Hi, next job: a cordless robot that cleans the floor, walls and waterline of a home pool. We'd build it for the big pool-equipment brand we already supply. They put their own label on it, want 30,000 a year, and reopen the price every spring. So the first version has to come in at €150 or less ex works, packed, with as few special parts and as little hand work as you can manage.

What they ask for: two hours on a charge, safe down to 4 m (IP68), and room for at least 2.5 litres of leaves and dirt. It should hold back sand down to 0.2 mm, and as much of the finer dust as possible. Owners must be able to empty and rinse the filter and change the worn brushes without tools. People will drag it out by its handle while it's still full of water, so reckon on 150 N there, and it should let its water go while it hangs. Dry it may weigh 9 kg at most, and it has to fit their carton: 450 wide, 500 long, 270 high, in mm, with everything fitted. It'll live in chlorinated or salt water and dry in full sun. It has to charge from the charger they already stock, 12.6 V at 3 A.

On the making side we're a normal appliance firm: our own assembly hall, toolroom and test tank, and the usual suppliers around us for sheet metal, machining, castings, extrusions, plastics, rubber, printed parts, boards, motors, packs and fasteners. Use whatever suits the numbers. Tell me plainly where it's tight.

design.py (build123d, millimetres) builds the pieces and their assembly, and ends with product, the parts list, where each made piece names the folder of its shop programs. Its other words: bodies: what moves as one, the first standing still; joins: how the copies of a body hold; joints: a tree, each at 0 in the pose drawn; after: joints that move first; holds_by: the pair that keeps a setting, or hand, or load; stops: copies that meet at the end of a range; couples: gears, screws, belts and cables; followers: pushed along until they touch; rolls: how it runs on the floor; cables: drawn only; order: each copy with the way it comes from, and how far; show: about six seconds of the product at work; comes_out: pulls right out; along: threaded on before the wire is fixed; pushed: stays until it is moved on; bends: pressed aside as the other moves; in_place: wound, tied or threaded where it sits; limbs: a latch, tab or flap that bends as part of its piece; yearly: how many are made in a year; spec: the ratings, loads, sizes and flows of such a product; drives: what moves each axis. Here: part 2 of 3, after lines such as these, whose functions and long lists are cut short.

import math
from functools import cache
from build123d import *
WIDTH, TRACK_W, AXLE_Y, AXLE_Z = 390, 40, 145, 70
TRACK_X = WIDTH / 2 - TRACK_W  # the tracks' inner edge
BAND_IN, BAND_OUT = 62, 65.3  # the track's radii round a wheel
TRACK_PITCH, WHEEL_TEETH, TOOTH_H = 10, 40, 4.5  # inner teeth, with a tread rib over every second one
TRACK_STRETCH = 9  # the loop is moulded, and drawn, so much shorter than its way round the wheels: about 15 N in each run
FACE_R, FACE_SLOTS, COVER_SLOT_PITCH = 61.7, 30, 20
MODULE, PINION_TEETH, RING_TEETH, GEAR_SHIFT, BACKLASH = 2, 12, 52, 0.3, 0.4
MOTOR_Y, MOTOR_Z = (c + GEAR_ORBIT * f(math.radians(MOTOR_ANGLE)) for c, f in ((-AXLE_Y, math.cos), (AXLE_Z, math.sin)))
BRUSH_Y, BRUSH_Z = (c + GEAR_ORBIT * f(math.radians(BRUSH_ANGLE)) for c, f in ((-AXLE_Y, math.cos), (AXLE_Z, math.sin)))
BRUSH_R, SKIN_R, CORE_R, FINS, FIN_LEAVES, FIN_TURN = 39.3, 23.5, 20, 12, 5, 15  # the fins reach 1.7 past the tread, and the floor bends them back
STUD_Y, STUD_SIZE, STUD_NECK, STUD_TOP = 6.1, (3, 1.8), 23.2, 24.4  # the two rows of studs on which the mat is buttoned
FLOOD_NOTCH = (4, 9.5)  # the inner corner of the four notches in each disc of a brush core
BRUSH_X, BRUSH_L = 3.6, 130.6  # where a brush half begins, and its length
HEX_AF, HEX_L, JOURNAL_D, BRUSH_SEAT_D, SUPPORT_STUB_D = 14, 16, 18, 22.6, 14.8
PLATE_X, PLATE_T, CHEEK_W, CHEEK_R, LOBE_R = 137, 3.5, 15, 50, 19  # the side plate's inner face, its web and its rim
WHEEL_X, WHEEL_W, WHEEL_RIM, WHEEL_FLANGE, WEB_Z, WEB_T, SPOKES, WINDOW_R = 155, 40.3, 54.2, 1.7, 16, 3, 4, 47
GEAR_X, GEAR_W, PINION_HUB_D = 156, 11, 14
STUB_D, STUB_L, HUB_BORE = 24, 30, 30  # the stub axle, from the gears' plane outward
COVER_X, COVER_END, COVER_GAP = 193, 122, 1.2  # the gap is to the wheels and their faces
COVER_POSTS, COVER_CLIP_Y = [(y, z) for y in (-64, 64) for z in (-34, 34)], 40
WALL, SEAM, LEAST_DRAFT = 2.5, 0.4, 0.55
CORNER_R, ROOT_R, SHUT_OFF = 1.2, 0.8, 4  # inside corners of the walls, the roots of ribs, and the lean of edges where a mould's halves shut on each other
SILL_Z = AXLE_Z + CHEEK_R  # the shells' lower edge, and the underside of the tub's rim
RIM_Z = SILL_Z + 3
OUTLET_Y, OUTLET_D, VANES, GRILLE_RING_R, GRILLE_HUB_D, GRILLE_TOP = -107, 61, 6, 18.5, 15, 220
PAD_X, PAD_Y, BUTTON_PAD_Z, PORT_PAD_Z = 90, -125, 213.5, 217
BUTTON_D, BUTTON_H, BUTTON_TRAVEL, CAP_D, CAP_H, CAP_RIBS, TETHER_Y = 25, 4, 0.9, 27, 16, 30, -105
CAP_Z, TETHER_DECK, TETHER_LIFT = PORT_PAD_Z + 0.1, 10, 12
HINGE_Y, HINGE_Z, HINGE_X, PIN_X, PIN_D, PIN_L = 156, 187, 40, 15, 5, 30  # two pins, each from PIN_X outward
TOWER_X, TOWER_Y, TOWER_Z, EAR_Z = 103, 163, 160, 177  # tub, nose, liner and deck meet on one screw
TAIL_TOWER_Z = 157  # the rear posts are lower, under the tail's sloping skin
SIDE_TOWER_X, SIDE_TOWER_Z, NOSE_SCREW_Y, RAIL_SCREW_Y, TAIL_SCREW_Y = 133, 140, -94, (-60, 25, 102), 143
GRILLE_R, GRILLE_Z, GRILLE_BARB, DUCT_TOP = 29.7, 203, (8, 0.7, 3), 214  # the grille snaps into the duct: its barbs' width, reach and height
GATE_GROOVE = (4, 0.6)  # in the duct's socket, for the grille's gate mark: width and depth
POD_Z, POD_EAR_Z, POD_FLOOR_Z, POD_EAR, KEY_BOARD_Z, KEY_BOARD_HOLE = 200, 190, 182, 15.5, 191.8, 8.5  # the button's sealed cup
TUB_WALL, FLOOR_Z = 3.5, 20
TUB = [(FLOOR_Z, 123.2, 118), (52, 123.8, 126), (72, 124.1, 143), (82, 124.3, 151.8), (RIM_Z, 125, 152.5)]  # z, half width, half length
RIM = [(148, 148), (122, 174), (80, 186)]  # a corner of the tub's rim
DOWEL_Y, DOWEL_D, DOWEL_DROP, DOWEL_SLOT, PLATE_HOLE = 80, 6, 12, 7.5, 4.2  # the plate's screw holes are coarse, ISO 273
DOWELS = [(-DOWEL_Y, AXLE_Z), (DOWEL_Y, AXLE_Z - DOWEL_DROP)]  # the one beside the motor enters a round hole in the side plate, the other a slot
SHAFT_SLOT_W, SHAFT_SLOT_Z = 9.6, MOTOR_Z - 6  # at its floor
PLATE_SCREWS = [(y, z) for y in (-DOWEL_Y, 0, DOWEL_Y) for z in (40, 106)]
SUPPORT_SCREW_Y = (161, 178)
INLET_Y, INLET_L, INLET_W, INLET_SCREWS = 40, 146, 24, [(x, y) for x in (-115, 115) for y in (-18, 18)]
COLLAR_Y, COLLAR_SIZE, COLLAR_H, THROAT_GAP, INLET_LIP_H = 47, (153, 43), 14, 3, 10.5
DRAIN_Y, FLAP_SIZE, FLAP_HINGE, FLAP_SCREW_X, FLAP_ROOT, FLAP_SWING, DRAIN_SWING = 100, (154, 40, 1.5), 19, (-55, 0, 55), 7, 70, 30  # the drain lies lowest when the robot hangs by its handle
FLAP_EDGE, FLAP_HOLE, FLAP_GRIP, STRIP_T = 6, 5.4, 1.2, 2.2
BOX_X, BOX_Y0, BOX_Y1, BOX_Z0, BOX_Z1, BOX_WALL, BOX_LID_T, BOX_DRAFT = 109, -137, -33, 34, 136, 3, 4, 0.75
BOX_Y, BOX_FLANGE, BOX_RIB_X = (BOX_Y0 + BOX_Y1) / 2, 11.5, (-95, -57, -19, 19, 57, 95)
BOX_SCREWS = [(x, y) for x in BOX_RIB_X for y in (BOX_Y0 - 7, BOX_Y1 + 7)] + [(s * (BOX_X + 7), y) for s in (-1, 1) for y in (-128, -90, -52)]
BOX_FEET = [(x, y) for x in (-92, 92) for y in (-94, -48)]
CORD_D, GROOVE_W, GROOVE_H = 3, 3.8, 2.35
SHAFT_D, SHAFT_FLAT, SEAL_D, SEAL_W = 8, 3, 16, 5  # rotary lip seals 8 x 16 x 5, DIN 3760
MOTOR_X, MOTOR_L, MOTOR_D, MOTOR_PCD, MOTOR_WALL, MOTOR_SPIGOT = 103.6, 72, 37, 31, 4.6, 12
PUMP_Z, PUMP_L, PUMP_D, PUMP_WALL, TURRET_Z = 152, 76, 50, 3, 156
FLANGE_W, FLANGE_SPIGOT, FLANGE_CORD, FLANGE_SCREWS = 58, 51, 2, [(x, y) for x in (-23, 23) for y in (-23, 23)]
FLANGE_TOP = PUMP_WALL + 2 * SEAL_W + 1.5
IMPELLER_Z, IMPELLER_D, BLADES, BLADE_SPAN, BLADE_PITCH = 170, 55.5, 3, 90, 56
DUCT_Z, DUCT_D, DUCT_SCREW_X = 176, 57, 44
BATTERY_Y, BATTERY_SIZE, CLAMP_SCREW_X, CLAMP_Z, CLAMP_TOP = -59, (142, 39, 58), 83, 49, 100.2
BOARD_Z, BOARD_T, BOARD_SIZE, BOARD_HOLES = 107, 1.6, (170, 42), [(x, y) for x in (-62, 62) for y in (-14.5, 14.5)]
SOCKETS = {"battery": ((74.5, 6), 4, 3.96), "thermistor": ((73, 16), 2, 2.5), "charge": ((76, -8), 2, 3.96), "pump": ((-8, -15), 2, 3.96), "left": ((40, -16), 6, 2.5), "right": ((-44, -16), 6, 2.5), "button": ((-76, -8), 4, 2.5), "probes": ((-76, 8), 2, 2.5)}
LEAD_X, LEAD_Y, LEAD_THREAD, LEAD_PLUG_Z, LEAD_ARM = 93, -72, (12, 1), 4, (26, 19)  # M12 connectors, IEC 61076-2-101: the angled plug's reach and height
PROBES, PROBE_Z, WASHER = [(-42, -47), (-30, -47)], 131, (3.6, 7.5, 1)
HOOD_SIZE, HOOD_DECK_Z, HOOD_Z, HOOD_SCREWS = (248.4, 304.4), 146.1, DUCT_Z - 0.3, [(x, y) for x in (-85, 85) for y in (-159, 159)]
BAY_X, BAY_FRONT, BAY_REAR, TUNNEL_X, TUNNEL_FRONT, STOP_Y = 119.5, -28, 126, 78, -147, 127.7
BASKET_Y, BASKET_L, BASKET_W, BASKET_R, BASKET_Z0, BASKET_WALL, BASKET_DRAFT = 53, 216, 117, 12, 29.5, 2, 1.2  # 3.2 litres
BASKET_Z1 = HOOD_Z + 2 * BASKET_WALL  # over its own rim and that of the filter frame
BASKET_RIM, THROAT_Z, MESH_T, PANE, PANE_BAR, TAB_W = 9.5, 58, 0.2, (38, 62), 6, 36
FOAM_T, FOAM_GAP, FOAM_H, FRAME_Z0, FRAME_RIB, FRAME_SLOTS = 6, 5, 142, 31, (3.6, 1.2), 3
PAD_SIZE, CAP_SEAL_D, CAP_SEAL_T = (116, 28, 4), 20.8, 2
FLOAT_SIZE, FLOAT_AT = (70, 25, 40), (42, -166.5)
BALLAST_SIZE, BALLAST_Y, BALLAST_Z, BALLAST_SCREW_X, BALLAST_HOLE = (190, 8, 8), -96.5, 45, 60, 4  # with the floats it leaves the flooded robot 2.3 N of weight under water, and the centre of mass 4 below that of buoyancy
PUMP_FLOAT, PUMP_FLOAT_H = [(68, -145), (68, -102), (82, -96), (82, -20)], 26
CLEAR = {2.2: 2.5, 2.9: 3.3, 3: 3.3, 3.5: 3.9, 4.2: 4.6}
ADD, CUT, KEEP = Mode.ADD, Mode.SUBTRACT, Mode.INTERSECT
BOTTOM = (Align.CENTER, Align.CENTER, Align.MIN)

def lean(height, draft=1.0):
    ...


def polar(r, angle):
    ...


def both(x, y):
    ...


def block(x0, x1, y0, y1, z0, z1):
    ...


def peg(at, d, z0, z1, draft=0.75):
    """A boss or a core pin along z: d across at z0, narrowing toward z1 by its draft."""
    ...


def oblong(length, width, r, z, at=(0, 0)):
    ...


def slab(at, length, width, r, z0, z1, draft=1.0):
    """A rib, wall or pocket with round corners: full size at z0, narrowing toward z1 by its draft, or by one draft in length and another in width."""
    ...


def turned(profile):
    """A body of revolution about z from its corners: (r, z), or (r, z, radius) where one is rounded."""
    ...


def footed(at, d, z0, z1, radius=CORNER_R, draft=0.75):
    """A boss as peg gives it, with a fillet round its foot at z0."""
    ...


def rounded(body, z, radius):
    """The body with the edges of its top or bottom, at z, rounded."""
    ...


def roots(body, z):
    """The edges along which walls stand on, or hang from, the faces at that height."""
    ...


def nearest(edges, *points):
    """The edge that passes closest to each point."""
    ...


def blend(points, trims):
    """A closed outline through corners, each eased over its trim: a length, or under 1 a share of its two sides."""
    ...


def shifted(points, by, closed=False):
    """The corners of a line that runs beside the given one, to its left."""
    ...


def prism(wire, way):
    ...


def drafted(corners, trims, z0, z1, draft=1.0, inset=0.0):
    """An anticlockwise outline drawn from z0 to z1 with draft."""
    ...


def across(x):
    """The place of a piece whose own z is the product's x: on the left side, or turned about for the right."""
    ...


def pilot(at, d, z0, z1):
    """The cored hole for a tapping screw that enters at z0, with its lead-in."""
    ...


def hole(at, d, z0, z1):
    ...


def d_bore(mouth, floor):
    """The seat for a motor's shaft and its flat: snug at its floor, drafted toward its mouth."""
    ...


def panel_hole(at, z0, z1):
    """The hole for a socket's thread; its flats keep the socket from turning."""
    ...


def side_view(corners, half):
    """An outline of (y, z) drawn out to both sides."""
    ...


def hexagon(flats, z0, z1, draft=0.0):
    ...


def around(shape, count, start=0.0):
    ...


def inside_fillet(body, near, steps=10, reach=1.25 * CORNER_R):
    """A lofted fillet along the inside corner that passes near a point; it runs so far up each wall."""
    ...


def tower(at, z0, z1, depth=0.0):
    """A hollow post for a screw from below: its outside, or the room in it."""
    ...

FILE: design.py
def make_tether():
    """The strap from the cap's top down through the deck, where it slides up as far as its barb; drawn in side view."""
    back, barb, upright = TETHER_Y - PAD_Y, PORT_PAD_Z - CAP_Z - CAP_H - TETHER_DECK - TETHER_LIFT, Rot(-90, 0, 0)
    outline = [(0, 0), (back - 1.2, 0), (back - 1.2, barb), (back - 2, barb), (back - 0.6, barb - 4), (back + 0.6, barb - 4), (back + 2, barb), (back + 1.2, barb), (back + 1.2, 3), (0, 3)]
    with BuildPart() as p:
        add([drafted(outline, (0, 1.5, 0, 0, 0, 0, 0, 0, 3.5, 0), 0, z, 0.75) for z in (4.5, -4.5)])
        add(upright * turned([(0, -2.8), (1.5, -2.8), (2.4, -1.9), (2.4, -1.6), (1.7, -1.6), (1.7, 0.03), (4.6, 0.03), (4.6, 2.2), (3.8, 2.97), (0, 2.97)]))
        add(upright * slab((3, 0), 11, 4.6, 2.2, 2.5, 3.9, 10))
    return p.part

# ---- Running gear. The z of these pieces points outward along the axles.
def gear_outline(teeth, root, tip, thick, z):
    """Involute teeth of 20 degrees, thick along the pitch circle, with one tooth on x."""
    pitch = MODULE * teeth / 2
    base = pitch * math.cos(math.radians(20))

    def involute(r):
        angle = math.acos(min(base / r, 1))
        return math.tan(angle) - angle

    def flank(k, r, side):
        return (*polar(r, 360 * k / teeth + side * math.degrees(thick / 2 / pitch + involute(pitch) - involute(r))), z)

    foot, edges = max(root, base), []
    for k in range(teeth):
        for side in (-1, 1):
            edges.append(Edge.make_three_point_arc(*(flank(k, r, side) for r in (foot, (2 * foot + tip) / 3, tip))))
            if foot > root:
                edges.append(Edge.make_line(flank(k, root, side), flank(k, foot, side)))
        edges += [Edge.make_line(flank(k, tip, -1), flank(k, tip, 1)), Edge.make_line(flank(k, root, 1), flank(k + 1, root, -1))]
    return Wire(edges)


def toothed(teeth, below, above, play, z0, z1):
    """A gear's body, or the room in a ring gear, with draft from z0 to z1."""
    pitch, thick = MODULE * (teeth / 2 + GEAR_SHIFT), MODULE * (math.pi / 2 + 2 * GEAR_SHIFT * math.tan(math.radians(20))) + play
    ends = ((z0, 0), (z1, lean(z1 - z0, 0.65)))
    return Solid.make_loft([gear_outline(teeth, pitch - MODULE * below - less, pitch + MODULE * above - less, thick - 2.8 * less, z) for z, less in ends], True)


@cache
def small_gear():
    """The cup of twelve teeth that pinion and brush gear share."""
    return toothed(PINION_TEETH, 1.25, 0.9, -BACKLASH / 2, 0, GEAR_W) - peg((0, 0), 15, GEAR_W, 2.5, 1)


def make_pinion():
    """Its hub runs in the side plate and sits on the flat of the motor's shaft."""
    hub = GEAR_X - PLATE_X - 2
    with BuildPart() as p:
        add([small_gear(), peg((0, 0), PINION_HUB_D, 0, -hub, LEAST_DRAFT)])
        add([d_bore(-hub, 0), turned([(0, -hub), (4.7, -hub), (2.7, 2 - hub), (0, 2 - hub)])], mode=CUT)
        Hole(CLEAR[3] / 2)
    return p.part


def make_brush_gear():
    """Gear, journal and hexagonal plug in one."""
    journal = GEAR_X - BRUSH_X - BRUSH_L
    end = -journal - HEX_L
    with BuildPart() as p:
        add([small_gear(), peg((0, 0), JOURNAL_D, 0, -journal, LEAST_DRAFT), Rot(0, 0, FIN_TURN) * hexagon(HEX_AF, -journal, end, LEAST_DRAFT)])
        chamfer(p.edges().group_by(Axis.Z)[0], 0.6)
        add(turned([(0, 3), (6.3, 3), (6, WALL - journal), (4.5, WALL - journal), (4.3, end + WALL), (0, end + WALL)]), mode=CUT)
        Hole(CLEAR[3.5] / 2)
    return p.part


def make_brush_bush():
    """A flanged bush, keyed in the side plate; z = 0 is the plate's inner face."""
    length, bore, seat = GEAR_X - PLATE_X - 0.3, JOURNAL_D / 2 + 0.15, BRUSH_SEAT_D / 2 - 0.12
    with BuildPart() as p:
        add(turned([(bore - 0.2, -2.4), (LOBE_R + 1, -2.4), (LOBE_R + 1, 0), (seat, 0), (seat - 0.17, length - 0.6), (seat - 0.7, length), (bore + 0.4, length), (bore, length - 0.4)]))
        add(slab((0, seat), 2.8, 2.4, 0.4, 0, 2.8))
    return p.part


def make_wheel():
    """Teeth for the track outside, a ring gear inside, four spokes."""
    groove, rim, bore, ring = BAND_IN - TOOTH_H - 0.3, WHEEL_RIM, HUB_BORE / 2, GEAR_X - WHEEL_X
    hub0, hub1, web1, tip = ring + 2.2, ring + STUB_L - 0.3, WEB_Z + WEB_T, BAND_IN + 0.2
    tooth = drafted([(groove - 1.2, -2.7), (tip, -1.6), (tip, 1.6), (groove - 1.2, 2.7)], (0, 0, 0, 0), WHEEL_FLANGE, COVER_X - COVER_GAP - WHEEL_X, LEAST_DRAFT)
    with BuildPart() as p:
        add(turned([(rim + 1.2, 0), (tip + 0.2, 0), (tip + 0.2, WHEEL_FLANGE), (groove, WHEEL_FLANGE), (groove - 0.4, WHEEL_W), (rim + 0.8, WHEEL_W), (rim + 0.3, WHEEL_W - 0.5), (rim, web1, WEB_T / 2),
                    (bore + 3.1, web1, WEB_T / 2), (bore + 2.8, hub1), (bore - 0.27, hub1), (bore, hub0 + 0.6), (bore + 0.6, hub0), (bore + 3, hub0), (bore + 3.3, WEB_Z, WEB_T / 2), (49, WEB_Z), (49, ring), (rim + 1, ring)]))
        add(toothed(RING_TEETH, 0.85, 1.15, BACKLASH / 2 + 0.1, ring - 0.1, WEB_Z) - hole((0, 0), 60, 0, web1), mode=CUT)
        add(around(tooth, WHEEL_TEETH, 180 / WHEEL_TEETH))
        add([rib for y in (-4, 4) for rib in around(slab((36, y), 38.5, 2, 0, web1, web1 + 7), SPOKES, 45)])
        with BuildSketch(Plane.XY.offset(WEB_Z)) as windows:
            Circle(WINDOW_R)
            Circle(25, mode=CUT)
            for angle in (45, -45):
                Rectangle(120, 20, rotation=angle, mode=CUT)
            fillet(windows.vertices(), 4)
        extrude(amount=WEB_T, mode=CUT)
    return p.part


def make_wheel_bush():
    """The wheel's plain bearing, keyed on its stub."""
    bore, r, less = STUB_D / 2 + 0.12, HUB_BORE / 2 - 0.15, lean(STUB_L, LEAST_DRAFT)
    with BuildPart() as p:
        add(turned([(bore + 0.5, 0), (19, 0), (19, 2), (r, 2), (r - less, STUB_L - 0.7), (r - less - 0.6, STUB_L - 0.1), (bore - less, STUB_L - 0.1), (bore, 0.5)]))
        add(slab((0, bore), 3.3, 2.8, 0.4, 0, 12), mode=CUT)
    return p.part


def make_wheel_disc():
    """It keeps wheel and bush on the stub; its peg keeps it from turning."""
    with BuildPart() as p:
        Cylinder(19, 3, align=BOTTOM)
        add(peg((0, 6.8), 2.8, 0, -2.5))
        Hole(CLEAR[4.2] / 2)
    return p.part


def snap_leg(root, swell, length, tip, width, bite):
    """A leg down from z = root whose barb, on its +x side, bites at -length behind an edge at x = 0.3."""
    sections = [(root, swell, swell + 1.8 + lean(length, 0.7)), (3 - length, 0, 1.8), (-length, -0.05, 1.7)]
    barb = [(-length, bite + 0.3, bite + 2.05), (-length - 0.4, bite + 0.28, bite + 2), (-length - tip, -0.4, 1.25)]
    return [Solid.make_loft([oblong(thick, width + 2 * lean(z + length + tip), 0, z, (x - thick / 2, 0)) for z, x, thick in rows], True) for rows in (sections, barb)]


def make_wheel_face():
    """The round, bevelled face with its ring of slots. It keeps the track on; four legs snap through the wheel's spokes, and a blade prises it off."""
    leg = WHEEL_W - WEB_Z + 0.1
    with BuildPart() as p:
        add(turned([(0, 5), (50, 4.6), (55.5, 2), (FACE_R - 0.5, 2), (FACE_R, 1.5), (FACE_R, 0), (WHEEL_RIM + 0.1, 0), (WHEEL_RIM, -3.5), (WHEEL_RIM - 0.5, -4), (WHEEL_RIM - 1.8, -4), (WHEEL_RIM - 2, 0.8), (49.5, 2.2), (0, 2.6)]))
        for part in snap_leg(3, 1.5, leg, 3, 9, 0.6):
            add(around(Pos(WINDOW_R - 0.35, 0) * part, SPOKES))
        with BuildSketch(Plane.XY.offset(2)):
            with PolarLocations(FACE_R - 3, FACE_SLOTS):
                RectangleRounded(1.8, 4.5, 0.5)
        extrude(amount=-1, mode=CUT)
    return p.part


def make_track():
    """One endless moulding of 85 Shore A, stretched on: tread ribs outside, each with a dimple in its end, and driving teeth inside."""
    pitch_r, end = WHEEL_TEETH * TRACK_PITCH / 2 / math.pi, AXLE_Y - TRACK_STRETCH / 4
    teeth = round(2 * AXLE_Y / TRACK_PITCH) + WHEEL_TEETH // 2
    runs = [(k + 0.2) * (2 * end + math.pi * pitch_r) / teeth - end for k in range(teeth)]
    half = [Location((min(run, end), 0), -math.degrees(max(run - end, 0) / pitch_r)) for run in runs]
    stations = half + [Rot(0, 0, 180) * place for place in half]
    rib = Face(blend([(-3.6, BAND_OUT - 0.5), (3.6, BAND_OUT - 0.5), (1.3, AXLE_Z), (-1.3, AXLE_Z)], (0, 0, 0, 0)))
    tooth = Face(blend([(-1.6, BAND_IN - TOOTH_H), (1.6, BAND_IN - TOOTH_H), (2.7, BAND_IN + 0.3), (-2.7, BAND_IN + 0.3)], (0, 0, 0, 0)))
    inner = WHEEL_X + WHEEL_FLANGE + 0.4 - TRACK_X
    with BuildPart() as p:
        with BuildSketch():
            SlotCenterToCenter(2 * end, 2 * BAND_OUT)
            SlotCenterToCenter(2 * end, 2 * BAND_IN, mode=CUT)
            add([place * rib for place in stations[::2]])
        extrude(amount=TRACK_W)
        add([place * Pos(0, 0, inner) * Solid.extrude(tooth, (0, 0, COVER_X - TRACK_X - 0.3 - inner)) for place in stations])
        add([place * hole((0, BAND_OUT), 2.2, TRACK_W - 1.5, TRACK_W) for place in stations[::2]], mode=CUT)
    return p.part


def plate_bearings():
    """Where motor and brush pass the side plate, at both of its ends, so that one plate serves both sides."""
    return both(MOTOR_Y, MOTOR_Z - AXLE_Z), both(BRUSH_Y, BRUSH_Z - AXLE_Z)


def stub_room(grow=0.0):
    shoulder = GEAR_X - PLATE_X
    return turned([(0, -1), (15.2 + grow, -1), (14.9 + grow, shoulder - 3 + grow, CORNER_R), (9.1 + grow, shoulder - 3 + grow, CORNER_R),
                   (8.8 + grow, shoulder + STUB_L - 3 + grow, CORNER_R), (0, shoulder + STUB_L - 3 + grow)])


def make_side_plate():
    """The ribbed cheek that carries the stub axles and the bearings of pinion and brushes. It has a dowel's hole and a dowel's slot at each end, and so fits either side."""
    motors, brushes = plate_bearings()
    shoulder, length, r = GEAR_X - PLATE_X, 2 * (AXLE_Y + CHEEK_R), STUB_D / 2
    end, collar = shoulder + STUB_L, shoulder - 0.5
    stub = turned([(0, 0), (20, 0), (20, PLATE_T), (17.9, PLATE_T, PLATE_T / 2), (17.7, shoulder), (r, shoulder, ROOT_R), (r - lean(STUB_L, LEAST_DRAFT), end - 0.6), (r - 0.9, end), (0, end)])
    with BuildPart() as p:
        add([slab((0, 0), length, 2 * CHEEK_R, CHEEK_R - 0.1, 0, CHEEK_W), *(peg(at, 2 * LOBE_R, 0, CHEEK_W, 1) for at in brushes)])
        add(rounded(slab((0, 0), length - 5, 2 * CHEEK_R - 5, CHEEK_R - 2.6, CHEEK_W, PLATE_T), PLATE_T, PLATE_T / 2), mode=CUT)
        add([rounded(peg(at, 2 * LOBE_R - 5, CHEEK_W, PLATE_T, 1), PLATE_T, PLATE_T / 2) for at in brushes], mode=CUT)
        add([slab((0, y), 2 * AXLE_Y, 2.2, 0, PLATE_T, CHEEK_W - 2) for y in (-21, 21)])
        add([slab((x, 0), 2.2, 2 * CHEEK_R - 3, 0, PLATE_T, CHEEK_W - 2) for x in (-AXLE_Y, -94, -22, 22, 94, AXLE_Y)])
        for at in both(AXLE_Y, 0):
            add([Pos(*at) * stub, slab((at[0], r), 3, 2.4, 0.4, shoulder, shoulder + 11)])
            add(Pos(*at) * stub_room() - peg(at, 8.8, end - 2, end - 17), mode=CUT)
            add([pilot(at, 4.2, end, end - 15), hole((at[0], 6.8), 3, end - 4, end)], mode=CUT)
        add([footed(at, PINION_HUB_D + 5.5, PLATE_T, collar) for at in motors] + [footed(at, BRUSH_SEAT_D + 5.1, PLATE_T, collar) for at in brushes])
        add([peg(at, PINION_HUB_D + 0.5, collar, 0, LEAST_DRAFT) for at in motors] + [peg(at, BRUSH_SEAT_D, 0, collar, LEAST_DRAFT) for at in brushes], mode=CUT)
        add([slab((x, y + BRUSH_SEAT_D / 2), 3.1, 2.7, 0.4, 0, 3) for x, y in brushes], mode=CUT)
        add([footed(at, 15.4, PLATE_T, 9) - peg(at, 11.5, 9, PLATE_T) for at in COVER_POSTS])
        with BuildSketch():
            with Locations([(y, z - AXLE_Z) for y, z in PLATE_SCREWS]):
                Circle(PLATE_HOLE / 2)
            with Locations(*both(DOWEL_Y, 0)):
                Circle(DOWEL_D / 2)
            with Locations(*both(DOWEL_Y, -DOWEL_DROP)):
                SlotOverall(DOWEL_SLOT, DOWEL_D)
            with Locations(*both(COVER_CLIP_Y - 2.2, 0)):
                Rectangle(5, 13)
        extrude(amount=PLATE_T, mode=CUT)
    return p.part


def make_side_cover():
    """The flat cover between the wheel faces; it stands on four posts and two legs snap into the side plate, where a blade frees them from below."""
    reach = COVER_X - PLATE_X
    with BuildPart() as p:
        with BuildSketch():
            Rectangle(2 * COVER_END, 2 * FACE_R)
            with Locations(*both(AXLE_Y, 0)):
                Circle(FACE_R + COVER_GAP, mode=CUT)
        extrude(amount=WALL)
        with BuildSketch(Plane.XY.offset(WALL)):
            with GridLocations(COVER_SLOT_PITCH, 2 * (FACE_R - 5), 11, 2):
                RectangleRounded(4, 1.6, 0.5)
            for end in (1, -1):
                with Locations((end * AXLE_Y, 0)), PolarLocations(FACE_R + 5, 8, 90 + 90 * end - 42, 8 * 360 / FACE_SLOTS):
                    RectangleRounded(1.6, 4, 0.5)
        extrude(amount=-0.6, mode=CUT)
        add([slab((0, y), 2 * COVER_END - 40, 1.8, 0, 0, -10) for y in (-55, 55)] + [slab((0, y), 150, 1.6, 0, 0, -7) for y in (-18, 18)])
        add([peg(at, 12.4, 0, PLATE_T - reach, 0.6) - peg(at, 8.2, PLATE_T - reach, 0, LEAST_DRAFT) for at in COVER_POSTS])
        for part in snap_leg(1, 0.4, reach + 0.1, 5, 11, 1.3):
            add(around(Pos(COVER_CLIP_Y, 0) * part, 2))
    return p.part


def brush_discs():
    return [1.3 + k * (BRUSH_L - 2.6) / FIN_LEAVES for k in range(FIN_LEAVES + 1)]


def at_studs(x0, x1, more_y, more_z):
    """A block at each stud of a brush, so much larger all round than its neck."""
    y, z = STUD_SIZE[0] / 2 + more_y, STUD_SIZE[1] / 2 + more_z
    return [Pos(0, row * STUD_Y, disc) * block(x0, x1, -y, y, -z, z) for row in (1, -1) for disc in brush_discs()[1:-1]]


def make_brush_core():
    """A tube with discs, ribs and studs for the mat: a hexagon at its outer end, a bearing bore at its inner. Notches in the discs let the room under the mat flood and drain."""
    floor, tube, (notch_x, notch_y), past = BRUSH_L - HEX_L, 10.2, FLOOD_NOTCH, CORE_R + 1
    with BuildPart() as p:
        Cylinder(tube, BRUSH_L, align=BOTTOM)
        for z in brush_discs():
            add(turned([(tube - 1, z - 1.3), (CORE_R, z - 0.8), (CORE_R, z + 0.8), (tube - 1, z + 1.3)]))
        with BuildSketch() as notches:
            Polygon(FLOOD_NOTCH, (past, notch_y), (past, past), (notch_x - lean(past - notch_y), past), align=None)
            fillet(notches.vertices().sort_by_distance((0, 0, 0))[0], CORNER_R)
            mirror(about=Plane.XZ)
            mirror(about=Plane.YZ)
        extrude(amount=BRUSH_L, mode=CUT)
        with BuildSketch(Plane.XY.offset(1.3)):
            Polygon((-CORE_R - 1.3, -1), (CORE_R - 0.1, -1), (CORE_R - 0.1, 1), (-CORE_R - 1.3, 1), align=None)  # one edge keys into the mat
            Polygon((1.25, 0), (0.8, CORE_R - 0.1), (-0.8, CORE_R - 0.1), (-1.25, 0), (-0.8, 0.1 - CORE_R), (0.8, 0.1 - CORE_R), align=None)
        extrude(amount=BRUSH_L - 2.6)
        add(at_studs(CORE_R - 3, STUD_NECK, 0, 0) + at_studs(STUD_NECK, STUD_TOP, 0, 1))
        bore = SUPPORT_STUB_D / 2 + 0.2
        add(turned([(0, 0), (bore + 0.5, 0), (bore, 0.5), (bore - 1.05, floor - WALL), (3.6, floor - WALL), (3.5, floor - 13), (0, floor - 13)]), mode=CUT)
        add([hexagon(HEX_AF + 0.3, BRUSH_L, floor, LEAST_DRAFT), pilot((0, 0), 3.5, floor, floor - 11.4)], mode=CUT)
        add(turned([(3.6, floor), (3.8, floor - 0.6), (6.2, floor - 0.6), (6.4, floor)]), mode=CUT)  # clears the gate mark on the plug
    return p.part


def make_brush_skin():
    """A mat of 50 Shore A with twelve slit fins, their slits staggered. It is wrapped round its core and buttoned on beside its seam, and comes off without tools."""
    leaf = BRUSH_L / FIN_LEAVES
    with BuildPart() as p:
        with BuildSketch():
            Circle(SKIN_R)
            Rectangle(SKIN_R + 0.2, 2 * STUD_Y + 6, align=(Align.MIN, Align.CENTER))  # the flat hems
            Circle(CORE_R - 0.3, mode=CUT)
            with Locations((-CORE_R, 0)):
                Rectangle(2.8, 2.1, mode=CUT)
            with Locations((CORE_R, -2)):
                Rectangle(CORE_R, 1.2, mode=CUT)
        extrude(amount=BRUSH_L)
        for stagger in (0, 1):
            fin = prism(Wire.make_polygon([(SKIN_R - 0.5, -0.8), (BRUSH_R, -0.5), (BRUSH_R, 0.5), (SKIN_R - 0.5, 0.8)]), (0, 0, BRUSH_L))
            slits = [block(SKIN_R + 3, BRUSH_R + 1, -2, 2, z - 0.55, z + 0.55) for z in (leaf * (k - stagger / 2) for k in range(1, FIN_LEAVES + stagger))]
            add(around(fin.cut(*slits), FINS // 2, stagger * 360 / FINS))
        add(at_studs(CORE_R + 1, STUD_TOP + 0.6, 1.5, 2.5))
        add(at_studs(CORE_R - 4, STUD_NECK, 0.1, 0.1) + at_studs(STUD_NECK, STUD_TOP + 1, 0.3, 1.2), mode=CUT)
    return p.part


def make_centre_support():
    """The grey, ribbed arm between two brush halves; its origin is on their axis, its x points aft."""
    top, wall = SILL_Z - BRUSH_Z, -TUB[-1][2] - BRUSH_Y - 0.2
    outline = [(-30, -24), (22, -24), (22, 18), (wall, 46), (wall, top), (-16, top), (-16, 42), (-41, 19)]
    trims, half = (20, 18, 8, 8, 3, 0, 8, 14), BRUSH_X - 0.6
    with BuildPart() as p:
        for s in (1, -1):
            add(drafted(outline, trims, 0, s * half, 1.5))
            add(drafted(outline, [t and t - 1.5 for t in trims], s * half, s * 1.3, 1.5, 2), mode=CUT)
            add([Rot(0, 0, angle) * slab((21, 0), 26, 1.8, 0, 0, s * half) for angle in (90, 125, 155, 185, 215)])
            add(turned([(0, 0), (8.9, 0), (8.8, s * (BRUSH_X - 0.3)), (SUPPORT_STUB_D / 2, s * (BRUSH_X - 0.3)), (SUPPORT_STUB_D / 2 - 0.15, s * 18), (SUPPORT_STUB_D / 2 - 0.7, s * 19), (0, s * 19)]))
        add([peg((0, 0), 11.4, s * 19, 0) for s in (1, -1)], mode=CUT)
        add([Rot(-90, 0, 0) * peg((-y - BRUSH_Y, 0), 7.2, top, top - 14, 0) for y in SUPPORT_SCREW_Y])
        add([Rot(-90, 0, 0) * pilot((-y - BRUSH_Y, 0), 3.5, top, top - 12) for y in SUPPORT_SCREW_Y], mode=CUT)
    return p.part


# ---- Chassis and water path
def tub_body(depth):
    rows = shifted([(y, z, x) for z, x, y in TUB], depth)
    rows[0], rows[-1] = (rows[0][0], FLOOR_Z + depth, rows[0][2]), (rows[-1][0], RIM_Z + depth, rows[-1][2])
    return rounded(Solid.make_loft([oblong(2 * (x - depth), 2 * y, 12 - depth, z) for y, z, x in rows], True), FLOOR_Z + depth, 1.5 * TUB_WALL - depth)


def tub_towers():
    """Place and height of each post under a shell."""
    sides = [(at, SIDE_TOWER_Z) for y in (NOSE_SCREW_Y, *RAIL_SCREW_Y, TAIL_SCREW_Y) for at in both(SIDE_TOWER_X, y)]
    return sides + [(at, z) for y, z in ((-TOWER_Y, TOWER_Z), (TOWER_Y, TAIL_TOWER_Z)) for at in both(TOWER_X, y)]


def shaft_slots(play=0.0):
    """The motors' shafts drop into these."""
    return [slab((s * 140, MOTOR_Y), 44, SHAFT_SLOT_W - 2 * play, 0, SHAFT_SLOT_Z, RIM_Z + 1, -SHUT_OFF) for s in (1, -1)]


def collar(grow, z):
    """The outline of the collar round the inlet at its foot, grown and lifted."""
    return oblong(*(size + 2 * grow for size in COLLAR_SIZE), 4 + grow, z, (0, COLLAR_Y))


def plate_dowel():
    """A hollow peg that locates a side plate."""
    r = DOWEL_D / 2 - 0.04
    return turned([(1.3, PLATE_X), (r, PLATE_X), (r, PLATE_X + 2.6), (r - 0.5, PLATE_X + 3.2), (1.3, PLATE_X + 3.2)])


def make_tub():
    """The chassis: inlet and drain in its floor, posts for the shells on its rim, bosses for hood and side plates."""
    corner = [*RIM, *((-x, y) for x, y in RIM[::-1])]
    inside_z = FLOOR_Z + TUB_WALL
    floor_screws = [((x, INLET_Y + y), 2.9) for x, y in INLET_SCREWS] + [((x, DRAIN_Y - FLAP_HINGE), 2.9) for x in FLAP_SCREW_X]
    with BuildPart() as p:
        add([tub_body(0), drafted([*corner, *((-x, -y) for x, y in corner)], [6] * 12, SILL_Z, RIM_Z)])
        fillet(roots(p.part, SILL_Z), TUB_WALL / 2)
        add([across(s) * peg((s * y, z), 7.8, TUB[0][1] - 1.5, PLATE_X) for s in (1, -1) for y, z in PLATE_SCREWS + DOWELS])
        fillet(p.edges(Select.NEW), CORNER_R)
        add([across(s) * Pos(s * y, z) * plate_dowel() for s in (1, -1) for y, z in DOWELS])
        add([tower(at, RIM_Z, z) for at, z in tub_towers()] + [peg(at, 7.8, SILL_Z, SILL_Z - 10) for at in HOOD_SCREWS])
        fillet(roots(p.part, RIM_Z), CORNER_R)
        add(tub_body(TUB_WALL), mode=CUT)
        add([inside_fillet(p.part, (0, s * (TUB[-2][2] - TUB_WALL), TUB[-2][0]), 1, TUB_WALL) for s in (1, -1)])  # the knees of the end walls
        add([tower(at, RIM_Z - 0.8, z, 2.2) for at, z in tub_towers()], mode=CUT)
        add([hole(at, CLEAR[3.5], RIM_Z, z) for at, z in tub_towers()] + shaft_slots(), mode=CUT)
        add([across(s) * pilot((s * y, z), 3.5, PLATE_X, PLATE_X - 11.5) for s in (1, -1) for y, z in PLATE_SCREWS], mode=CUT)
        add([across(s) * peg((s * y, z), 2.6, PLATE_X, PLATE_X - 11.5, LEAST_DRAFT) for s in (1, -1) for y, z in DOWELS], mode=CUT)
        add(slab((0, COLLAR_Y), *COLLAR_SIZE, 4, inside_z, inside_z + COLLAR_H) - slab((0, COLLAR_Y), *(size - 4.4 for size in COLLAR_SIZE), 2, inside_z + COLLAR_H, inside_z))
        add([peg(at, 6.4, inside_z, inside_z + 5.7) for at, _ in floor_screws])
        add([peg(at, 13, inside_z, inside_z + 2.5) - slab(at, 8.9, 8.3 if at[1] < BOX_Y else 8.9, 4, inside_z + 2.5, inside_z) for at in BOX_FEET])  # the sockets under the motors are snug fore and aft
        add([pilot(at, d, FLOOR_Z, inside_z + 4.2) for at, d in floor_screws] + [pilot(at, 3.5, RIM_Z, RIM_Z - 11.5) for at in HOOD_SCREWS], mode=CUT)
        with BuildSketch(Plane.XY.offset(FLOOR_Z)):
            with Locations((0, INLET_Y)):
                RectangleRounded(INLET_L, INLET_W, 3)
            with Locations((0, DRAIN_Y)), GridLocations(28, 1, 5, 1):
                RectangleRounded(23, 20, 3)
            with Locations(BOX_FEET):
                Circle(CLEAR[3.5] / 2)
        extrude(amount=TUB_WALL, mode=CUT)
        add([hole((0, s * y), CLEAR[3.5], SILL_Z, RIM_Z) for s in (1, -1) for y in SUPPORT_SCREW_Y], mode=CUT)
    return p.part

def hood_body(depth):
    """A skirt on the tub's rim, and above it the basket's bay and the tunnel that leads from there to the pump."""
    side = [(TUNNEL_X, TUNNEL_FRONT), (TUNNEL_X, BAY_FRONT), (BAY_X, BAY_FRONT), (BAY_X, BAY_REAR)]
    trims = (14 - depth, 4 + depth, 8 - depth, 22 - depth)
    deck, top, edge = HOOD_DECK_Z - depth, HOOD_Z - depth, CORNER_R * (2 - depth / WALL)
    with BuildPart() as p:
        add(rounded(slab((0, 0), *(size - 2 * depth for size in HOOD_SIZE), 12 - depth, RIM_Z - depth, deck), deck, edge))
        add(rounded(drafted([*side, *((-x, y) for x, y in side[::-1])], (*trims, *trims[::-1]), top, HOOD_DECK_Z - 5, -1, depth), top, edge))
        fillet(roots(p.part, deck), 3 * CORNER_R - edge)
    return p.part


def make_hood():
    """It closes the tub, so that the pump draws through inlet and filters and not through the seams of the shells. The basket hangs in it; two notched cheeks carry the lid's pins, and the open lid leans on the thick wall between them."""
    sockets, margin, top = both(LEAD_X, LEAD_Y), FOAM_GAP + BASKET_WALL + 0.4, HINGE_Z + 1.4
    cheek = side_view([(BAY_REAR - 1, RIM_Z), (HINGE_Y + 12.3, RIM_Z), (HINGE_Y + 11.5, top - 5), (HINGE_Y + 3, top), (HINGE_Y - 6, top), (BAY_REAR - 1, HOOD_Z - 0.5)], BAY_X)
    with BuildPart() as p:
        add(hood_body(0))
        add(slab((0, STOP_Y - WALL), 4 * HINGE_X, 2 * WALL, 0, HOOD_Z, HOOD_DECK_Z - 1, -1))
        fillet(nearest(p.edges(), (0, STOP_Y + 0.5, HOOD_DECK_Z)), CORNER_R)
        add([cheek & slab(at, 4.4, 80, 0, RIM_Z, top, LEAST_DRAFT) for at in both(HINGE_X + 2.4, HINGE_Y)])
        fillet([edge for edge in p.edges(Select.NEW) if edge.center().Y > STOP_Y and edge.center().Z > RIM_Z + 1], ROOT_R)
        with BuildSketch(Plane.YZ):
            with Locations((HINGE_Y, HINGE_Z + 3)):
                SlotCenterToCenter(6, PIN_D + 0.3, rotation=90)
        extrude(amount=BAY_X, both=True, mode=CUT)
        add([slab((x, y - math.copysign(4, y)), 10, 18, 3, RIM_Z, RIM_Z + WALL, 0) for x, y in HOOD_SCREWS])
        add(hood_body(WALL), mode=CUT)
        add([slab(at, WALL - 0.1, 2 * SHAFT_SLOT_W, 0, RIM_Z, MOTOR_Z + SHAFT_D / 2 + 0.8) & slot for at, slot in zip(both(HOOD_SIZE[0] / 2 - WALL / 2, MOTOR_Y), shaft_slots(0.2))])  # tongues that close the slots over the shafts
        add([footed(at, 25.4, HOOD_DECK_Z - WALL, BOX_Z1 + BOX_LID_T + 0.2, ROOT_R) for at in sockets])
        add([peg(at, 21.2, HOOD_DECK_Z, BOX_Z1) for at in sockets] + [hole(at, CLEAR[3.5], RIM_Z, RIM_Z + WALL) for at in HOOD_SCREWS], mode=CUT)
        with BuildSketch(Plane.XY.offset(HOOD_Z)):
            with Locations((0, BASKET_Y)):
                RectangleRounded(BASKET_L + 2 * margin, BASKET_W + 2 * margin, BASKET_R + margin)
                Rectangle(TAB_W + 1, BASKET_W + 2 * BASKET_RIM + 4.4)
            with Locations((0, OUTLET_Y)):
                Circle(DUCT_D / 2 + 4)
            with Locations(*both(DUCT_SCREW_X, OUTLET_Y)):
                Circle(4.3)
        extrude(amount=-WALL - CORNER_R, mode=CUT)
        add(slab((0, BASKET_Y), BASKET_L + 2 * margin + 0.8, BASKET_W + 2 * margin + 0.8, BASKET_R + margin + 0.4, HOOD_Z, HOOD_Z - 0.6, 45), mode=CUT)  # a lead-in, which clears the fillet under the filter frame's rim
    return p.part


def make_inlet_frame():
    """A plate under the floor whose two lips bring the suction close to the tiles; z = 0 is the floor."""
    with BuildPart() as p:
        with BuildSketch():
            RectangleRounded(2 * INLET_SCREWS[-1][0] + 10, 2 * INLET_SCREWS[-1][1] + 12, 5)
            RectangleRounded(INLET_L + 1, INLET_W + 1, 3, mode=CUT)
            with Locations(INLET_SCREWS):
                Circle(CLEAR[2.9] / 2, mode=CUT)
        extrude(amount=-WALL)
        add([slab((0, y), 212, 2.2, 1, -WALL, -9, 2) for y in (-16, 16)])
    return p.part


def make_inlet_seal():
    """A band round the foot of the collar; the water on its way in presses the lip against the basket's throat."""
    z, lip = FLOOR_Z + TUB_WALL, THROAT_GAP + 0.4
    with BuildPart() as p:
        add(Solid.make_loft([collar(1.5, z), collar(1.5, z + 4), collar(lip, z + INLET_LIP_H)], True))
        add(Solid.make_loft([collar(0, z), collar(-lean(3.5), z + 3.5), collar(lip - 0.9, z + INLET_LIP_H)], True), mode=CUT)
    return p.part


def make_flap():
    """A non-return flap, for inlet and drain; its origin is on the row of screws."""
    length, width, thick = FLAP_SIZE
    with BuildPart() as p:
        with BuildSketch():
            with Locations((0, FLAP_EDGE - width / 2)):
                RectangleRounded(length, width, 3)
            with Locations([(x, 0) for x in FLAP_SCREW_X]):
                Circle(FLAP_HOLE / 2, mode=CUT)
        extrude(amount=thick)
    return p.part


def make_flap_strip():
    """Its collars pass through the flap, so that the screws pull up solid when the flap is squeezed by a fifth."""
    with BuildPart() as p:
        with BuildSketch():
            SlotOverall(FLAP_SIZE[0] - 4, 9)
        extrude(amount=STRIP_T)
        add([peg((x, 0), FLAP_HOLE - 0.1, 0, -FLAP_GRIP) for x in FLAP_SCREW_X])
        with Locations([(x, 0) for x in FLAP_SCREW_X]):
            Hole(CLEAR[2.9] / 2)
    return p.part


def basket_body(depth, z0=BASKET_Z0, z1=BASKET_Z1):
    """The basket's tapered outside between two heights, about its own middle."""
    less = depth + lean(BASKET_Z1 - z1, BASKET_DRAFT)
    return slab((0, 0), BASKET_L - 2 * less, BASKET_W - 2 * less, BASKET_R - less, z1, z0, BASKET_DRAFT)


def basket_walls():
    """Each wall's place (its middle on the inside, z outward) and its number of panes in a row."""
    z = (BASKET_Z0 + BASKET_Z1) / 2
    less = BASKET_WALL + lean(BASKET_Z1 - z, BASKET_DRAFT)
    return [(Rot(0, 0, 90 * k) * Pos(0, less - (BASKET_W, BASKET_L)[k % 2] / 2, z) * Rot(90 + BASKET_DRAFT, 0, 0), (4, 2)[k % 2]) for k in range(4)]


def basket_panes(place, count, reach):
    spots = GridLocations(PANE[0] + PANE_BAR, PANE[1] + PANE_BAR, count, 2).local_locations
    return [place * slab(tuple(spot.position)[:2], *PANE, 3, 0, reach, -3) for spot in spots]


def mesh_size(count):
    return count * (PANE[0] + PANE_BAR), 2 * (PANE[1] + PANE_BAR)


def mesh_panel(count):
    """Woven polypropylene, drawn as a sheet without its pores."""
    with BuildPart() as p:
        Box(*mesh_size(count), MESH_T, align=BOTTOM)
    return p.part


def make_long_mesh():
    return mesh_panel(4)


def make_short_mesh():
    return mesh_panel(2)


def basket_throat(depth):
    """The chimney that slips over the inlet's collar: its outside, or the room in it."""
    grow = THROAT_GAP + BASKET_WALL - depth
    return slab((0, COLLAR_Y - BASKET_Y), *(size + 2 * grow for size in COLLAR_SIZE), 4 + grow, BASKET_Z0 - depth, THROAT_Z - depth)


def filter_rim(wide, z):
    return slab((0, 0), BASKET_L + 2 * wide, BASKET_W + 2 * wide, BASKET_R + wide, z, z + BASKET_WALL, 0)


def make_basket():
    """The first level: a frame with four panels of 180 micron mesh heat-welded inside it, where the water presses them on its bars. It hangs in the filter frame, on whose ribs its bars lean."""
    screws = [(x, INLET_Y + FLAP_HINGE - BASKET_Y) for x in FLAP_SCREW_X]
    with BuildPart() as p:
        add([basket_body(0), filter_rim(BASKET_RIM - 1, BASKET_Z1 - BASKET_WALL)])
        add(basket_body(BASKET_WALL, BASKET_Z0 + BASKET_WALL) - basket_throat(0), mode=CUT)
        add(basket_throat(BASKET_WALL).cut(*(peg(at, 6.4, THROAT_Z, THROAT_Z - 8.5) for at in screws)), mode=CUT)
        add(Pos(0, -BASKET_Y) * Solid.make_loft([collar(THROAT_GAP + 1, BASKET_Z0), collar(THROAT_GAP - 0.2, BASKET_Z0 + 1.8)], True), mode=CUT)
        add([slab((0, INLET_Y - BASKET_Y), INLET_L, INLET_W, 3, THROAT_Z - 3, THROAT_Z, 0), *(pilot(at, 2.9, THROAT_Z, THROAT_Z - 7) for at in screws)], mode=CUT)
        for place, count in basket_walls():
            add(basket_panes(place, count, 3), mode=CUT)
    return p.part


def make_basket_cover():
    """It plugs the basket, and its hooks reach past that to the filter frame's rim. The hollow ridge is the grip, and the air leaves through its top. z = 0 is the basket's rim."""
    edge, rims = BASKET_W / 2 + BASKET_RIM, BASKET_Z1 - HOOD_Z
    with BuildPart() as p:
        add(slab((0, 0), BASKET_L + 2, 2 * edge, 17, 0, BASKET_WALL, 0))
        add(slab((0, 0), BASKET_L - 4.6, BASKET_W - 4.6, BASKET_R - 2.3, 0, -6, 2) - slab((0, 0), BASKET_L - 8.2, BASKET_W - 8.2, BASKET_R - 4.1, -6, 0))
        add(slab((0, -10), 110, 16, 7, 0, 22, 2))
        add([slab((0, -10), 106, 12, 5, 0, 20, 2), *(hole(at, 5, 19, 22) for at in both(40, -10))], mode=CUT)
        hook = prism(Wire.make_polygon([(-6, edge + y, z) for y, z in ((0.4, -rims - 0.1), (-0.7, -rims - 0.1), (-0.7, -rims - 0.7), (0.4, -rims - 3.5))]), (12, 0, 0))
        tab = slab((0, edge + 1), TAB_W, 1.6, 0, BASKET_WALL, -rims - 4.5, 0.6) + block(-TAB_W / 2, TAB_W / 2, edge - 1, edge + 0.5, 0, BASKET_WALL)
        add(around(tab + hook, 2))
        add(around(block(-13, 13, edge - 1.8, edge + 0.2, 0, BASKET_WALL), 2), mode=CUT)
    return p.part


def frame_places(ribs):
    """The places of the filter frame's ribs, or of the pads between them: on the inside of its wall, at the level of its floor, z outward."""
    floor = FRAME_Z0 + BASKET_WALL - (BASKET_Z0 + BASKET_Z1) / 2 + lean(BASKET_WALL + FOAM_GAP, BASKET_DRAFT)
    return [place * Pos(0, floor, BASKET_WALL + FOAM_GAP) * spot for place, count in basket_walls() for spot in GridLocations(PANE[0] + PANE_BAR, 1, count + ribs, 1).local_locations]


def make_filter_frame():
    """The cage of the second level: the water presses the foam pads against its slotted walls, and its ribs carry the pump's pressure for both levels."""
    high, (foot, top) = (PANE[1] + 3) / FRAME_SLOTS, FRAME_RIB
    floor = FRAME_Z0 + BASKET_WALL

    def rib_section(wide, y):
        half = [(wide / 2 + 1.2, 0.5), (wide / 2 + 1.2, 0.05), (wide / 2 + 0.06, 0.05), (wide / 2 - 0.1, 0.3 - FOAM_GAP)]
        return blend([(x, y, z) for x, z in (*half, *((-x, z) for x, z in half[::-1]))], (0, 0, 1, 0, 0, 1, 0, 0))

    rib = Solid.make_loft([rib_section(foot, -0.5), rib_section(top, FOAM_H)], True)
    with BuildPart() as p:
        add([rounded(basket_body(-FOAM_GAP - BASKET_WALL, FRAME_Z0, HOOD_Z), FRAME_Z0, 1.5 * BASKET_WALL), filter_rim(BASKET_RIM, HOOD_Z)])
        fillet(roots(p.part, HOOD_Z), BASKET_WALL / 2)
        add([rounded(basket_body(-FOAM_GAP, floor), floor, BASKET_WALL / 2), basket_body(-0.2)], mode=CUT)
        for place, count in basket_walls():
            with BuildSketch(Plane(place).offset(FOAM_GAP + 1)):
                with GridLocations(PANE[0] + PANE_BAR, PANE[1] + PANE_BAR, count, 2), GridLocations(1, high, 1, FRAME_SLOTS):
                    RectangleRounded(PANE[0] - 2, high - 3.2, 3)
            extrude(amount=4, taper=-3, mode=CUT)
        add([place * rib for place in frame_places(1)])
    return p.part


def pad_outline():
    foot, top = ((PANE[0] + PANE_BAR - rib) / 2 for rib in FRAME_RIB)
    return [(-foot, 0), (foot, 0), (top, FOAM_H), (-top, FOAM_H)]


def make_fine_filter():
    """The second level: a pad of reticulated foam, 60 pores an inch, behind each column of panes. The basket's bars squeeze its edges tight."""
    with BuildPart() as p:
        with BuildSketch():
            Polygon(*pad_outline(), align=None)
        extrude(amount=FOAM_T)
    return p.part


def make_float():
    """Closed-cell foam: two of them lie under the handle."""
    with BuildPart() as p:
        add(slab((0, 0), *FLOAT_SIZE[:2], 4, 0, FLOAT_SIZE[2], 2))
        fillet(p.edges().group_by(Axis.Z)[-1], 3)
    return p.part


def make_pump_float():
    """Closed-cell foam that lies on the hood, round the duct: high up, it rights the robot as it sinks."""
    outline, notch = [*PUMP_FLOAT, *((-x, y) for x, y in PUMP_FLOAT[::-1])], DUCT_D + 17
    with BuildPart() as p:
        add(drafted(outline, (6, 3, 3, 6, 6, 3, 3, 6), 0, PUMP_FLOAT_H, 1.5))
        add(slab((0, OUTLET_Y - notch / 2), notch, 2 * notch, notch / 2 - 1, 0, PUMP_FLOAT_H, -1.5), mode=CUT)
        add(slab((0, OUTLET_Y), 2 * DUCT_SCREW_X + 17, 17, 8, 0, PUMP_FLOAT_H, -1.5), mode=CUT)
    return p.part


# ---- The sealed unit
def make_ballast():
    """A square bar, low in the dry box; its width trims the robot's weight under water."""
    with BuildPart() as p:
        Box(*BALLAST_SIZE, align=BOTTOM)
        with Locations(*both(BALLAST_SCREW_X, 0)):
            Hole(BALLAST_HOLE / 2)
    return p.part


def box_body(depth):
    """The motor box; its lower front leans back, clear of the brush."""
    rings = []
    for z, front in ((BOX_Z0 + depth, -106 + 0.5 * depth), (74 + depth / 3, BOX_Y0 + 0.8 + depth), (BOX_Z1 + depth, BOX_Y0 + depth)):
        less = lean(BOX_Z1 - z, BOX_DRAFT) + depth
        rings.append(oblong(2 * (BOX_X - less), BOX_Y1 - less - front, 9 - depth, z, (0, (BOX_Y1 - less + front) / 2)))
    return rounded(Solid.make_loft(rings, True), BOX_Z0 + depth, 1.5 * BOX_WALL - depth)


def box_outline(grow, z):
    return oblong(2 * (BOX_X + grow), BOX_Y1 - BOX_Y0 + 2 * grow, 9 + grow, z, (0, BOX_Y))


def motor_screws(at=(0, 0)):
    return [(at[0] + x, at[1] + y) for x, y in (polar(MOTOR_PCD / 2, 45 + 90 * k) for k in range(4))]


def seal_bore(z):
    """The seat of two lip seals whose floor is at z, with its lead-in, and the pilot for the motor's spigot: one pin forms both."""
    r, spigot, top = SEAL_D / 2, MOTOR_SPIGOT / 2 + 0.02, z + 2 * SEAL_W + 1
    return turned([(0, z - 6), (spigot, z - 6), (spigot, z), (r, z), (r, top - 0.8), (r + 0.5, top), (0, top)])


def washer_seat(z):
    return turned([(0, z - 4), (CLEAR[3] / 2, z - 4), (CLEAR[3] / 2, z), (WASHER[1] / 2 + 0.2, z), (WASHER[1] / 2 + 0.2, z + 1), (0, z + 1)])


def make_motor_box():
    """It holds both drive motors, the battery and the board; a gasket lies in its flange."""
    flange, floor, outer = BOX_Z1 - 4.5, BOX_Z0 + BOX_WALL, MOTOR_X + MOTOR_WALL
    posts = [(at, CLAMP_Z) for at in both(CLAMP_SCREW_X, BATTERY_Y)] + [(at, BALLAST_Z) for at in both(BALLAST_SCREW_X, BALLAST_Y)]
    with BuildPart() as p:
        add([box_body(0), prism(box_outline(BOX_FLANGE, flange), (0, 0, BOX_Z1 - flange))])
        fillet(roots(p.part, flange), BOX_WALL / 2)
        add([peg(at, 7.4, flange, BOX_Z1 - 13) for at in BOX_SCREWS] + [peg(at, 8.4, BOX_Z0, FLOOR_Z + TUB_WALL) for at in BOX_FEET])
        for x in BOX_RIB_X:
            add([slab((x, BOX_Y0 - 1), 2.6, 8, 0, flange, 80, LEAST_DRAFT), slab((x, BOX_Y1 + 1), 2.8, 8, 0, flange, 46, LEAST_DRAFT)])
        add(box_body(BOX_WALL), mode=CUT)
        for s in (1, -1):
            at = (s * MOTOR_Y, MOTOR_Z)
            add(across(s) * peg(at, SEAL_D + 6.5, outer - 1, outer + 2 * SEAL_W + 1))
            add([across(s) * Pos(*at) * seal_bore(outer), *(across(s) * Pos(*q) * washer_seat(outer) for q in motor_screws(at))], mode=CUT)
        add([peg(at, 7.4, floor, z) for at, z in posts])
        rib = slab((0, BATTERY_SIZE[1] / 2 + 2.4), 2, 3.6, 0, floor, floor + 12) & side_view([(19, floor), (19, floor + 8), (22, floor + 13), (26, floor + 13), (26, floor)], 2)
        add([Pos(x, BATTERY_Y) * turned_rib for x in battery_plates() for turned_rib in around(rib, 2)])
        add([pilot(at, 3.5, z, floor - 0.5) for at, z in posts], mode=CUT)
        add([pilot(at, 3.5, BOX_Z1, BOX_Z1 - 13) for at in BOX_SCREWS] + [pilot(at, 3.5, FLOOR_Z + TUB_WALL, BOX_Z0) for at in BOX_FEET], mode=CUT)
        z = BOX_Z1 - GROOVE_H
        add(prism(box_outline(GROOVE_W / 2, z), (0, 0, 3)) - prism(box_outline(-GROOVE_W / 2, z), (0, 0, 3)), mode=CUT)
    return p.part


def make_motor_seat():
    """A wedge that sets a motor square against the box's drafted wall; its tab points up."""
    thick = BOX_X - BOX_WALL - lean(BOX_Z1 - MOTOR_Z, BOX_DRAFT) - MOTOR_X
    with BuildPart() as p:
        with BuildSketch():
            Circle(MOTOR_D / 2)
            with Locations((0, MOTOR_D / 2)):
                RectangleRounded(8, 8, 1)
            Circle(MOTOR_SPIGOT / 2 + 0.15, mode=CUT)
            with Locations(motor_screws()):
                Circle(CLEAR[3] / 2, mode=CUT)
        extrude(amount=thick + 1)
        split(bisect_by=Plane((0, 0, thick), z_dir=(0, -lean(1, BOX_DRAFT), 1)), keep=Keep.BOTTOM)
    return p.part


def make_box_gasket():
    path = box_outline(0, 0)
    with BuildPart() as p:
        with BuildSketch(Plane(path @ 0, z_dir=path % 0)):
            Circle(CORD_D / 2)
        sweep(path=path)
    return p.part


def turret_room(grow=0.0):
    return peg((0, OUTLET_Y), FLANGE_SPIGOT + 0.2 + 2 * grow, TURRET_Z - 2.7, BOX_Z1 - 1, -LEAST_DRAFT)


def flange_screws():
    return [(x, OUTLET_Y + y) for x, y in FLANGE_SCREWS]


def flange_body(stock):
    """The pump's flange with stock on the faces that are turned; z = 0 is the motor's face."""
    r, bore, rim = FLANGE_SPIGOT / 2, SEAL_D / 2, TURRET_Z - PUMP_Z
    with BuildPart() as p:
        with BuildSketch(Plane.XY.offset(rim - stock)):
            RectangleRounded(FLANGE_W, FLANGE_W, 6)
            Circle(r - 1, mode=CUT)
            with Locations(FLANGE_SCREWS):
                Circle(CLEAR[3.5] / 2, mode=CUT)
        extrude(amount=WALL + stock)
        edge = [(r + stock, -stock)] if stock else [(r - 0.5, 0), (r, 0.9)]
        add(turned([(bore - stock, -stock), *edge, (r + stock, rim + WALL), (r - 2.6, rim + WALL), (r - 2.8, PUMP_WALL + 0.8), (r - 3.6, PUMP_WALL), (bore + 3.3, PUMP_WALL), (bore + 2.7, PUMP_WALL + 0.6),
                    (bore + 2.5, FLANGE_TOP), (bore + 0.7, FLANGE_TOP), (bore - stock, FLANGE_TOP - 1.4 - 2 * stock)]))
        add([hole(at, CLEAR[3], -stock, PUMP_WALL) for at in motor_screws()], mode=CUT)
    return p.part


def make_pump_flange():
    """The wet face on which the pump motor hangs, and through which it gives its heat to the water. One bore takes the motor's spigot and both seals."""
    return flange_body(0)


def make_box_cover():
    """The pump's flange shuts its turret on an O-ring; two sealed sockets and the water probes pass through it."""
    top, pump, gland = BOX_Z1 + BOX_LID_T, (0, OUTLET_Y), FLANGE_SPIGOT / 2 + 0.8 * FLANGE_CORD
    posts = both(DUCT_SCREW_X, OUTLET_Y)
    with BuildPart() as p:
        add(prism(box_outline(BOX_FLANGE, BOX_Z1), (0, 0, BOX_LID_T)))
        add([slab((x, BOX_Y), 2.6, BOX_Y1 - BOX_Y0, 0, top, top + 11.5) for x in BOX_RIB_X if abs(x) < TUNNEL_X])
        add([peg(pump, FLANGE_SPIGOT + 7.6, top, TURRET_Z), *(peg(at, 7.8, top, TURRET_Z) for at in flange_screws())])
        add([peg(at, 8.8, top, DUCT_Z) for at in posts])
        add([turret_room(), Pos(*pump, TURRET_Z) * turned([(0, -2.7), (gland, -2.7), (gland, -0.6), (gland + 0.35, 0), (0, 0)])], mode=CUT)
        add([pilot(at, 3.5, TURRET_Z, top + 0.5) for at in flange_screws()], mode=CUT)
        add([peg(at, 4.2, BOX_Z1, DUCT_Z - 14, LEAST_DRAFT) for at in posts] + [pilot(at, 3.5, DUCT_Z, DUCT_Z - 11.5) for at in posts], mode=CUT)
        add([panel_hole(at, top, BOX_Z1) for at in both(LEAD_X, LEAD_Y)] + [hole(at, CLEAR[3], BOX_Z1, top) for at in PROBES], mode=CUT)
        add([hole(at, CLEAR[3.5], BOX_Z1, top) for at in BOX_SCREWS], mode=CUT)
    return p.part


def clamp_body(depth):
    return slab((0, 0), BATTERY_SIZE[0] + 12.6 - 2 * depth, BATTERY_SIZE[1] + 8 * depth - 0.4, 0, CLAMP_Z - depth, CLAMP_TOP - depth, (SHUT_OFF, 1))


def make_battery_clamp():
    """A strap over the battery that also carries the main board."""
    with BuildPart() as p:
        add([clamp_body(0), slab((0, 0), 2 * CLAMP_SCREW_X + 12, 24, 3, CLAMP_Z, CLAMP_Z + WALL)])
        add(clamp_body(WALL), mode=CUT)
        add([peg(at, 6.4, CLAMP_TOP, BOARD_Z) for at in BOARD_HOLES])
        add([pilot(at, 2.9, BOARD_Z, CLAMP_TOP - 1.7) for at in BOARD_HOLES] + [hole(at, CLEAR[3.5], CLAMP_Z, CLAMP_Z + WALL) for at in both(CLAMP_SCREW_X, 0)], mode=CUT)
    return p.part


def make_battery_pad():
    with BuildPart() as p:
        with BuildSketch():
            RectangleRounded(*PAD_SIZE[:2], 3)
        extrude(amount=PAD_SIZE[2])
    return p.part


def duct_windows(reach):
    wide, _, crest = GRILLE_BARB
    return around(block(-wide / 2 - 0.3, wide / 2 + 0.3, GRILLE_R - 1, reach, GRILLE_Z - DUCT_Z + 0.3, GRILLE_Z - DUCT_Z + crest + 0.1), 2)


def make_duct():
    """The impeller's shroud, with a bell mouth, and a socket for the grille, with two windows for its barbs and a groove either way for its gate mark; z = 0 lies on the cover's posts."""
    r, socket, step, top = DUCT_D / 2, GRILLE_R + 0.1, GRILLE_Z - DUCT_Z, DUCT_TOP - DUCT_Z
    with BuildPart() as p:
        add(turned([(r + 4, 0), (r + 6.5, 0), (r + 6.5, WALL), (r + 4.8, WALL), (r + 3.5, 5), (r + 3.15, top), (socket + 0.8, top), (socket + 0.1, top - 1.5), (socket, step), (r, step), (r + 0.25, 4.5), (r + 1.5, 1.6)]))
        with BuildSketch():
            SlotCenterToCenter(2 * DUCT_SCREW_X, 14)
            Circle(r + 5, mode=CUT)
            with Locations(*both(DUCT_SCREW_X, 0)):
                Circle(CLEAR[3.5] / 2, mode=CUT)
        extrude(amount=WALL)
        add(duct_windows(r + 5), mode=CUT)
        add(around(slab((socket - 0.4, 0), 2 * GATE_GROOVE[1] + 0.8, GATE_GROOVE[0], 0.5, step, top, -LEAST_DRAFT), 2), mode=CUT)
    return p.part


def helicoid(r0, r1, start, end, below, above, rake=0.0):
    """A body along a blade's left-handed helix; its ends lean by rake."""
    def section(angle):
        corners = [(r, lean(1, rake) * h, h) for r, h in ((r0, -below), (r1, -below), (r1, above), (r0, above))]
        return Pos(0, 0, 10.5 + BLADE_PITCH * angle / 360) * Rot(0, 0, -angle) * Wire.make_polygon(corners)

    return Solid.make_loft([section(start + (end - start) * k / 8) for k in range(9)])


def under_blades(r0, r1):
    spare = (360 / BLADES - BLADE_SPAN) / 2
    return around(helicoid(r0, r1, -spare, BLADE_SPAN + spare, 24, 0, SHUT_OFF), BLADES)


def make_impeller():
    """Three blades of 56 pitch on a hub that sits on the flat of the pump's shaft. The hub's draft turns round at the blades."""
    with BuildPart() as p:
        add(turned([(0, 7.5), (7.85, 7.5), (7.6, 27.5), (7.1, 28), (0, 28)]))
        add(under_blades(6, 9), mode=CUT)
        add(turned([(0, 0), (7.15, 0), (7.45, 27.2), (0, 27.2)]))
        add(peg((0, 0), 9.8, 28, 20.5, 1), mode=CUT)
        add(around(helicoid(6.5, IMPELLER_D / 2, 0, BLADE_SPAN, 1.3, 1.3), BLADES))
        add([d_bore(0, 18), turned([(0, 0), (4.7, 0), (2.7, 2), (0, 2)])], mode=CUT)
        Hole(CLEAR[3] / 2)
    return p.part


def make_main_board():
    with BuildPart() as p:
        with BuildSketch():
            RectangleRounded(*BOARD_SIZE, 3)
            with Locations(BOARD_HOLES):
                Circle(1.6, mode=CUT)
            for at, pins, pitch in (socket for socket in SOCKETS.values() if socket[2] > 3):
                with Locations(at), GridLocations(pitch, 1, pins, 1):
                    Circle(0.85, mode=CUT)  # for the pins of a JST VH socket
        extrude(amount=BOARD_T)
    return p.part


def make_button_board():
    with BuildPart() as p:
        with BuildSketch():
            Circle(12)
            with Locations(*both(KEY_BOARD_HOLE, 0)):
                Circle(CLEAR[2.2] / 2, mode=CUT)
        extrude(amount=BOARD_T)
    return p.part
